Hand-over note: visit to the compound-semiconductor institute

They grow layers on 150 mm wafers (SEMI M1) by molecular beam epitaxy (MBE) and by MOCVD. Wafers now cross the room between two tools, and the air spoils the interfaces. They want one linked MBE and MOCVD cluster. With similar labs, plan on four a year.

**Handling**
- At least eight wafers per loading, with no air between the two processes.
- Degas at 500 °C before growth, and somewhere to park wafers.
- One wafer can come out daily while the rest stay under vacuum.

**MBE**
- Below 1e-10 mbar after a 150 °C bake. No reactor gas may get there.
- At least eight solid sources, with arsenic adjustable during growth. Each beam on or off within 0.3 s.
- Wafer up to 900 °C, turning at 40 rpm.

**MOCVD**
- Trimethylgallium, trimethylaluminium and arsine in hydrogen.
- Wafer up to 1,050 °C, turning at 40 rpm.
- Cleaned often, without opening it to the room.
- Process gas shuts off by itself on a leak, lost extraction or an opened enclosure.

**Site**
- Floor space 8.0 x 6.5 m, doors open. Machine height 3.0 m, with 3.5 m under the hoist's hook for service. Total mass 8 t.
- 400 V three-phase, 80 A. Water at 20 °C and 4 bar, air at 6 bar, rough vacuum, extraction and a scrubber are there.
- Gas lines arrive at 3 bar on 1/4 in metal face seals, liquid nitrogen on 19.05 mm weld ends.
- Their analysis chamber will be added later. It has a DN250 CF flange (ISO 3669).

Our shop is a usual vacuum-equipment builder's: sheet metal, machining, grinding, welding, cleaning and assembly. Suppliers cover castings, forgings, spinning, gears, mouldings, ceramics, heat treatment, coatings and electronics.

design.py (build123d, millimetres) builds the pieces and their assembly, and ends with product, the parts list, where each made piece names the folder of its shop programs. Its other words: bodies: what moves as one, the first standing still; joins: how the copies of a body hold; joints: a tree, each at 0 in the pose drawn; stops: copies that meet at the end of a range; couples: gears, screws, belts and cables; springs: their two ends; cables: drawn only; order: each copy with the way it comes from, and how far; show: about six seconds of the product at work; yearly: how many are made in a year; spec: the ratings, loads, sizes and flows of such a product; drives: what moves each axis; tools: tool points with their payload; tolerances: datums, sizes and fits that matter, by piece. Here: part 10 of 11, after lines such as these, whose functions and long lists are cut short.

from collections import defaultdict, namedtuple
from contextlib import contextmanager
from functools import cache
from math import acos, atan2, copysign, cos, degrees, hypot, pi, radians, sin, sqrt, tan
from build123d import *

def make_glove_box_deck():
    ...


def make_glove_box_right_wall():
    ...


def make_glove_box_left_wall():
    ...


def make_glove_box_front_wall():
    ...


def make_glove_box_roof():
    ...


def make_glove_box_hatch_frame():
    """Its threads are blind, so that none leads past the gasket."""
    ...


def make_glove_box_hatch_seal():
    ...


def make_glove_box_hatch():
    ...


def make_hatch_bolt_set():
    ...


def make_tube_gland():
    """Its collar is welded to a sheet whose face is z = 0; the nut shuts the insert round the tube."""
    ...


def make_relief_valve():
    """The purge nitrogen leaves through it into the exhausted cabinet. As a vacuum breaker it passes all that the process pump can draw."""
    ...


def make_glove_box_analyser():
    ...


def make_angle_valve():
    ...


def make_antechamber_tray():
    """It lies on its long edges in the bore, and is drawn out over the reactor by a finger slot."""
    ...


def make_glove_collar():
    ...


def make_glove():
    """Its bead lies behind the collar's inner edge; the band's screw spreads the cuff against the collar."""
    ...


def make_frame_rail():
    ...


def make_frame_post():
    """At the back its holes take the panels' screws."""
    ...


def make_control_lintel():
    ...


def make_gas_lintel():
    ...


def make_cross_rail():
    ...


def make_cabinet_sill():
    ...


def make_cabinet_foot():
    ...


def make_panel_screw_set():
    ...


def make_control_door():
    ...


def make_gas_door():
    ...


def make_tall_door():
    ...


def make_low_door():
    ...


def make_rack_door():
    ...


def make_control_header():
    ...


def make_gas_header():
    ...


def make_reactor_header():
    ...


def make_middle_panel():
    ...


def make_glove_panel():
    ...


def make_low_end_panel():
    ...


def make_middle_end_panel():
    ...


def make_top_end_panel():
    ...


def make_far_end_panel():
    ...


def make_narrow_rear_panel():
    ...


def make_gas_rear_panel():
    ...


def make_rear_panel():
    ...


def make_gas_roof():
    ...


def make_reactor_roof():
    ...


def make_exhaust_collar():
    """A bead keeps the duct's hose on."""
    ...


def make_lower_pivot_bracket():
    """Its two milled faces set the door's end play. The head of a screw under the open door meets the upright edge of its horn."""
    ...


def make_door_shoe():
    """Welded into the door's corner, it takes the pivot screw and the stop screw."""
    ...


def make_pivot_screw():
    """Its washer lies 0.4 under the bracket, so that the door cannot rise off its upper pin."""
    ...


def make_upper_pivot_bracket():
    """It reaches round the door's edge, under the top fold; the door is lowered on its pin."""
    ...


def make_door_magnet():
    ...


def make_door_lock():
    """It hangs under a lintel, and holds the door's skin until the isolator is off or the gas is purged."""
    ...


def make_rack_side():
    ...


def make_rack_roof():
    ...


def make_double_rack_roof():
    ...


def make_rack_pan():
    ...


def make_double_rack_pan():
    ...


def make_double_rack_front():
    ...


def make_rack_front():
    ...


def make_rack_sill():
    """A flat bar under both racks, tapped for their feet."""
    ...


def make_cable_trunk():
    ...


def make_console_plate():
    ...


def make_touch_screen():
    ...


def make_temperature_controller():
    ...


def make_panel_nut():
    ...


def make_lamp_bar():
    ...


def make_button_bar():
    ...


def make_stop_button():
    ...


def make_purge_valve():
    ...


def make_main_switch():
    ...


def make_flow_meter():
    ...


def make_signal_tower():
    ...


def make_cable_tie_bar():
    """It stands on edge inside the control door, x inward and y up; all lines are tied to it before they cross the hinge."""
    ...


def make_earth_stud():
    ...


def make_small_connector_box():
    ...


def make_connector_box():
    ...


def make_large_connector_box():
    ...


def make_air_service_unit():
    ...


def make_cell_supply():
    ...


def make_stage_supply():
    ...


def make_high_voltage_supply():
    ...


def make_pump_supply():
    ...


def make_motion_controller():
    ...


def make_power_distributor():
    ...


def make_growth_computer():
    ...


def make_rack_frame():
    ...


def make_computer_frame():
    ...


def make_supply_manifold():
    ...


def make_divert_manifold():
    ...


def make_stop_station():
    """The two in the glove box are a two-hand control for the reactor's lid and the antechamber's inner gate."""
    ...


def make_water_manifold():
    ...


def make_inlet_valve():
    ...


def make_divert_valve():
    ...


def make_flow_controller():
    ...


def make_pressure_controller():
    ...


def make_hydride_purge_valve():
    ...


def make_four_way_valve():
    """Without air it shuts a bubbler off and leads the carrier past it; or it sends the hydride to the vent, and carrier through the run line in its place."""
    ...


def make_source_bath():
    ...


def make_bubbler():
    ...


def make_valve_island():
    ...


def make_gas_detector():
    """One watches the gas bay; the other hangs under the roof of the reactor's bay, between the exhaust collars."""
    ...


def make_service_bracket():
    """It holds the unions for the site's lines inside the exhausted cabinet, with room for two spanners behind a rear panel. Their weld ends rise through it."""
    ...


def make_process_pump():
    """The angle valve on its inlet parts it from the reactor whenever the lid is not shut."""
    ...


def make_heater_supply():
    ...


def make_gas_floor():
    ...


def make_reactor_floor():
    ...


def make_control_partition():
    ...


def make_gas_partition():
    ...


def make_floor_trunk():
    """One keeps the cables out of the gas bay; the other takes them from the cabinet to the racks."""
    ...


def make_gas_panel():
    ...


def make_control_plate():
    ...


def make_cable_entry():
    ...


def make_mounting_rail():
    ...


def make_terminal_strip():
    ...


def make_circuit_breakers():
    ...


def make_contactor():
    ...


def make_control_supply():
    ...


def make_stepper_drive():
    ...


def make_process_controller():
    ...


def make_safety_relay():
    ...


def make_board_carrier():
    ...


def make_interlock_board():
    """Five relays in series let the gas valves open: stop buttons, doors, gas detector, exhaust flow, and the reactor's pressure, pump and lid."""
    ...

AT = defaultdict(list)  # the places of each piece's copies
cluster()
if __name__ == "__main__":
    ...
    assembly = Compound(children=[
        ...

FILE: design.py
        *[at * make_glove_box_deck() for at in AT["Glove box deck"]],  # Glove box deck
        *[at * make_glove_box_right_wall() for at in AT["Glove box right wall"]],  # Glove box right wall
        *[at * make_glove_box_left_wall() for at in AT["Glove box left wall"]],  # Glove box left wall
        *[at * make_glove_box_front_wall() for at in AT["Glove box front wall"]],  # Glove box front wall
        *[at * make_glove_box_roof() for at in AT["Glove box roof"]],  # Glove box roof
        *[at * make_glove_box_hatch_frame() for at in AT["Glove box hatch frame"]],  # Glove box hatch frame
        *[at * make_glove_box_hatch_seal() for at in AT["Glove box hatch seal"]],  # Glove box hatch seal
        *[at * make_glove_box_hatch() for at in AT["Glove box hatch"]],  # Glove box hatch
        *[at * make_hatch_bolt_set() for at in AT["Hatch bolt set"]],  # Hatch bolt set
        *[at * make_tube_gland() for at in AT["Tube gland"]],  # Tube gland
        *[at * make_relief_valve() for at in AT["Relief valve"]],  # Relief valve
        *[at * make_glove_box_analyser() for at in AT["Glove box analyser"]],  # Glove box analyser
        *[at * make_angle_valve() for at in AT["Angle valve"]],  # Angle valve
        *[at * make_antechamber_tray() for at in AT["Antechamber tray"]],  # Antechamber tray
        *[at * make_glove_collar() for at in AT["Glove collar"]],  # Glove collar
        *[at * make_glove() for at in AT["Glove"]],  # Glove
        *[at * make_frame_rail() for at in AT["Frame rail"]],  # Frame rail
        *[at * make_frame_post() for at in AT["Frame post"]],  # Frame post
        *[at * make_control_lintel() for at in AT["Control lintel"]],  # Control lintel
        *[at * make_gas_lintel() for at in AT["Gas lintel"]],  # Gas lintel
        *[at * make_cross_rail() for at in AT["Cross rail"]],  # Cross rail
        *[at * make_cabinet_sill() for at in AT["Cabinet sill"]],  # Cabinet sill
        *[at * make_cabinet_foot() for at in AT["Cabinet foot"]],  # Cabinet foot
        *[at * make_panel_screw_set() for at in AT["Panel screw set"]],  # Panel screw set
        *[at * make_control_door() for at in AT["Control door"]],  # Control door
        *[at * make_gas_door() for at in AT["Gas door"]],  # Gas door
        *[at * make_tall_door() for at in AT["Tall door"]],  # Tall door
        *[at * make_low_door() for at in AT["Low door"]],  # Low door
        *[at * make_rack_door() for at in AT["Rack door"]],  # Rack door
        *[at * make_control_header() for at in AT["Control header"]],  # Control header
        *[at * make_gas_header() for at in AT["Gas header"]],  # Gas header
        *[at * make_reactor_header() for at in AT["Reactor header"]],  # Reactor header
        *[at * make_middle_panel() for at in AT["Middle panel"]],  # Middle panel
        *[at * make_glove_panel() for at in AT["Glove panel"]],  # Glove panel
        *[at * make_low_end_panel() for at in AT["Low end panel"]],  # Low end panel
        *[at * make_middle_end_panel() for at in AT["Middle end panel"]],  # Middle end panel
        *[at * make_top_end_panel() for at in AT["Top end panel"]],  # Top end panel
        *[at * make_far_end_panel() for at in AT["Far end panel"]],  # Far end panel
        *[at * make_narrow_rear_panel() for at in AT["Narrow rear panel"]],  # Narrow rear panel
        *[at * make_gas_rear_panel() for at in AT["Gas rear panel"]],  # Gas rear panel
        *[at * make_rear_panel() for at in AT["Rear panel"]],  # Rear panel
        *[at * make_gas_roof() for at in AT["Gas roof"]],  # Gas roof
        *[at * make_reactor_roof() for at in AT["Reactor roof"]],  # Reactor roof
        *[at * make_exhaust_collar() for at in AT["Exhaust collar"]],  # Exhaust collar
        *[at * make_lower_pivot_bracket() for at in AT["Lower pivot bracket"]],  # Lower pivot bracket
        *[at * make_door_shoe() for at in AT["Door shoe"]],  # Door shoe
        *[at * make_pivot_screw() for at in AT["Pivot screw"]],  # Pivot screw
        *[at * make_upper_pivot_bracket() for at in AT["Upper pivot bracket"]],  # Upper pivot bracket
        *[at * make_door_magnet() for at in AT["Door magnet"]],  # Door magnet
        *[at * make_door_lock() for at in AT["Door lock"]],  # Door lock
        *[at * make_rack_side() for at in AT["Rack side"]],  # Rack side
        *[at * make_rack_roof() for at in AT["Rack roof"]],  # Rack roof
        *[at * make_double_rack_roof() for at in AT["Double rack roof"]],  # Double rack roof
        *[at * make_rack_pan() for at in AT["Rack pan"]],  # Rack pan
        *[at * make_double_rack_pan() for at in AT["Double rack pan"]],  # Double rack pan
        *[at * make_double_rack_front() for at in AT["Double rack front"]],  # Double rack front
        *[at * make_rack_front() for at in AT["Rack front"]],  # Rack front
        *[at * make_rack_sill() for at in AT["Rack sill"]],  # Rack sill
        *[at * make_cable_trunk() for at in AT["Cable trunk"]],  # Cable trunk
        *[at * make_console_plate() for at in AT["Console plate"]],  # Console plate
        *[at * make_touch_screen() for at in AT["Touch screen"]],  # Touch screen
        *[at * make_temperature_controller() for at in AT["Temperature controller"]],  # Temperature controller
        *[at * make_panel_nut() for at in AT["Panel nut"]],  # Panel nut
        *[at * make_lamp_bar() for at in AT["Lamp bar"]],  # Lamp bar
        *[at * make_button_bar() for at in AT["Button bar"]],  # Button bar
        *[at * make_stop_button() for at in AT["Stop button"]],  # Stop button
        *[at * make_purge_valve() for at in AT["Purge valve"]],  # Purge valve
        *[at * make_main_switch() for at in AT["Main switch"]],  # Main switch
        *[at * make_flow_meter() for at in AT["Flow meter"]],  # Flow meter
        *[at * make_signal_tower() for at in AT["Signal tower"]],  # Signal tower
        *[at * make_cable_tie_bar() for at in AT["Cable tie bar"]],  # Cable tie bar
        *[at * make_earth_stud() for at in AT["Earth stud"]],  # Earth stud
        *[at * make_small_connector_box() for at in AT["Small connector box"]],  # Small connector box
        *[at * make_connector_box() for at in AT["Connector box"]],  # Connector box
        *[at * make_large_connector_box() for at in AT["Large connector box"]],  # Large connector box
        *[at * make_air_service_unit() for at in AT["Air service unit"]],  # Air service unit
        *[at * make_cell_supply() for at in AT["Cell supply"]],  # Cell supply
        *[at * make_stage_supply() for at in AT["Stage supply"]],  # Stage supply
        *[at * make_high_voltage_supply() for at in AT["High-voltage supply"]],  # High-voltage supply
        *[at * make_pump_supply() for at in AT["Pump supply"]],  # Pump supply
        *[at * make_motion_controller() for at in AT["Motion controller"]],  # Motion controller
        *[at * make_power_distributor() for at in AT["Power distributor"]],  # Power distributor
        *[at * make_growth_computer() for at in AT["Growth computer"]],  # Growth computer
        *[at * make_rack_frame() for at in AT["Rack frame"]],  # Rack frame
        *[at * make_computer_frame() for at in AT["Computer frame"]],  # Computer frame
        *[at * make_supply_manifold() for at in AT["Supply manifold"]],  # Supply manifold
        *[at * make_divert_manifold() for at in AT["Divert manifold"]],  # Divert manifold
        *[at * make_stop_station() for at in AT["Stop station"]],  # Stop station
        *[at * make_water_manifold() for at in AT["Water manifold"]],  # Water manifold
        *[at * make_inlet_valve() for at in AT["Inlet valve"]],  # Inlet valve
        *[at * make_divert_valve() for at in AT["Divert valve"]],  # Divert valve
        *[at * make_flow_controller() for at in AT["Flow controller"]],  # Flow controller
        *[at * make_pressure_controller() for at in AT["Pressure controller"]],  # Pressure controller
        *[at * make_hydride_purge_valve() for at in AT["Hydride purge valve"]],  # Hydride purge valve
        *[at * make_four_way_valve() for at in AT["Four-way valve"]],  # Four-way valve
        *[at * make_source_bath() for at in AT["Source bath"]],  # Source bath
        *[at * make_bubbler() for at in AT["Bubbler"]],  # Bubbler
        *[at * make_valve_island() for at in AT["Valve island"]],  # Valve island
        *[at * make_gas_detector() for at in AT["Gas detector"]],  # Gas detector
        *[at * make_service_bracket() for at in AT["Service bracket"]],  # Service bracket
        *[at * make_process_pump() for at in AT["Process pump"]],  # Process pump
        *[at * make_heater_supply() for at in AT["Heater supply"]],  # Heater supply
        *[at * make_gas_floor() for at in AT["Gas floor"]],  # Gas floor
        *[at * make_reactor_floor() for at in AT["Reactor floor"]],  # Reactor floor
        *[at * make_control_partition() for at in AT["Control partition"]],  # Control partition
        *[at * make_gas_partition() for at in AT["Gas partition"]],  # Gas partition
        *[at * make_floor_trunk() for at in AT["Floor trunk"]],  # Floor trunk
        *[at * make_gas_panel() for at in AT["Gas panel"]],  # Gas panel
        *[at * make_control_plate() for at in AT["Control plate"]],  # Control plate
        *[at * make_cable_entry() for at in AT["Cable entry"]],  # Cable entry
        *[at * make_mounting_rail() for at in AT["Mounting rail"]],  # Mounting rail
        *[at * make_terminal_strip() for at in AT["Terminal strip"]],  # Terminal strip
        *[at * make_circuit_breakers() for at in AT["Circuit breakers"]],  # Circuit breakers
        *[at * make_contactor() for at in AT["Contactor"]],  # Contactor
        *[at * make_control_supply() for at in AT["Control supply"]],  # Control supply
        *[at * make_stepper_drive() for at in AT["Stepper drive"]],  # Stepper drive
        *[at * make_process_controller() for at in AT["Process controller"]],  # Process controller
        *[at * make_safety_relay() for at in AT["Safety relay"]],  # Safety relay
        *[at * make_board_carrier() for at in AT["Board carrier"]],  # Board carrier
        *[at * make_interlock_board() for at in AT["Interlock board"]],  # Interlock board
    ])

product = {
    "name": "Linked MBE and MOCVD epitaxy cluster",
    "yearly": 4,
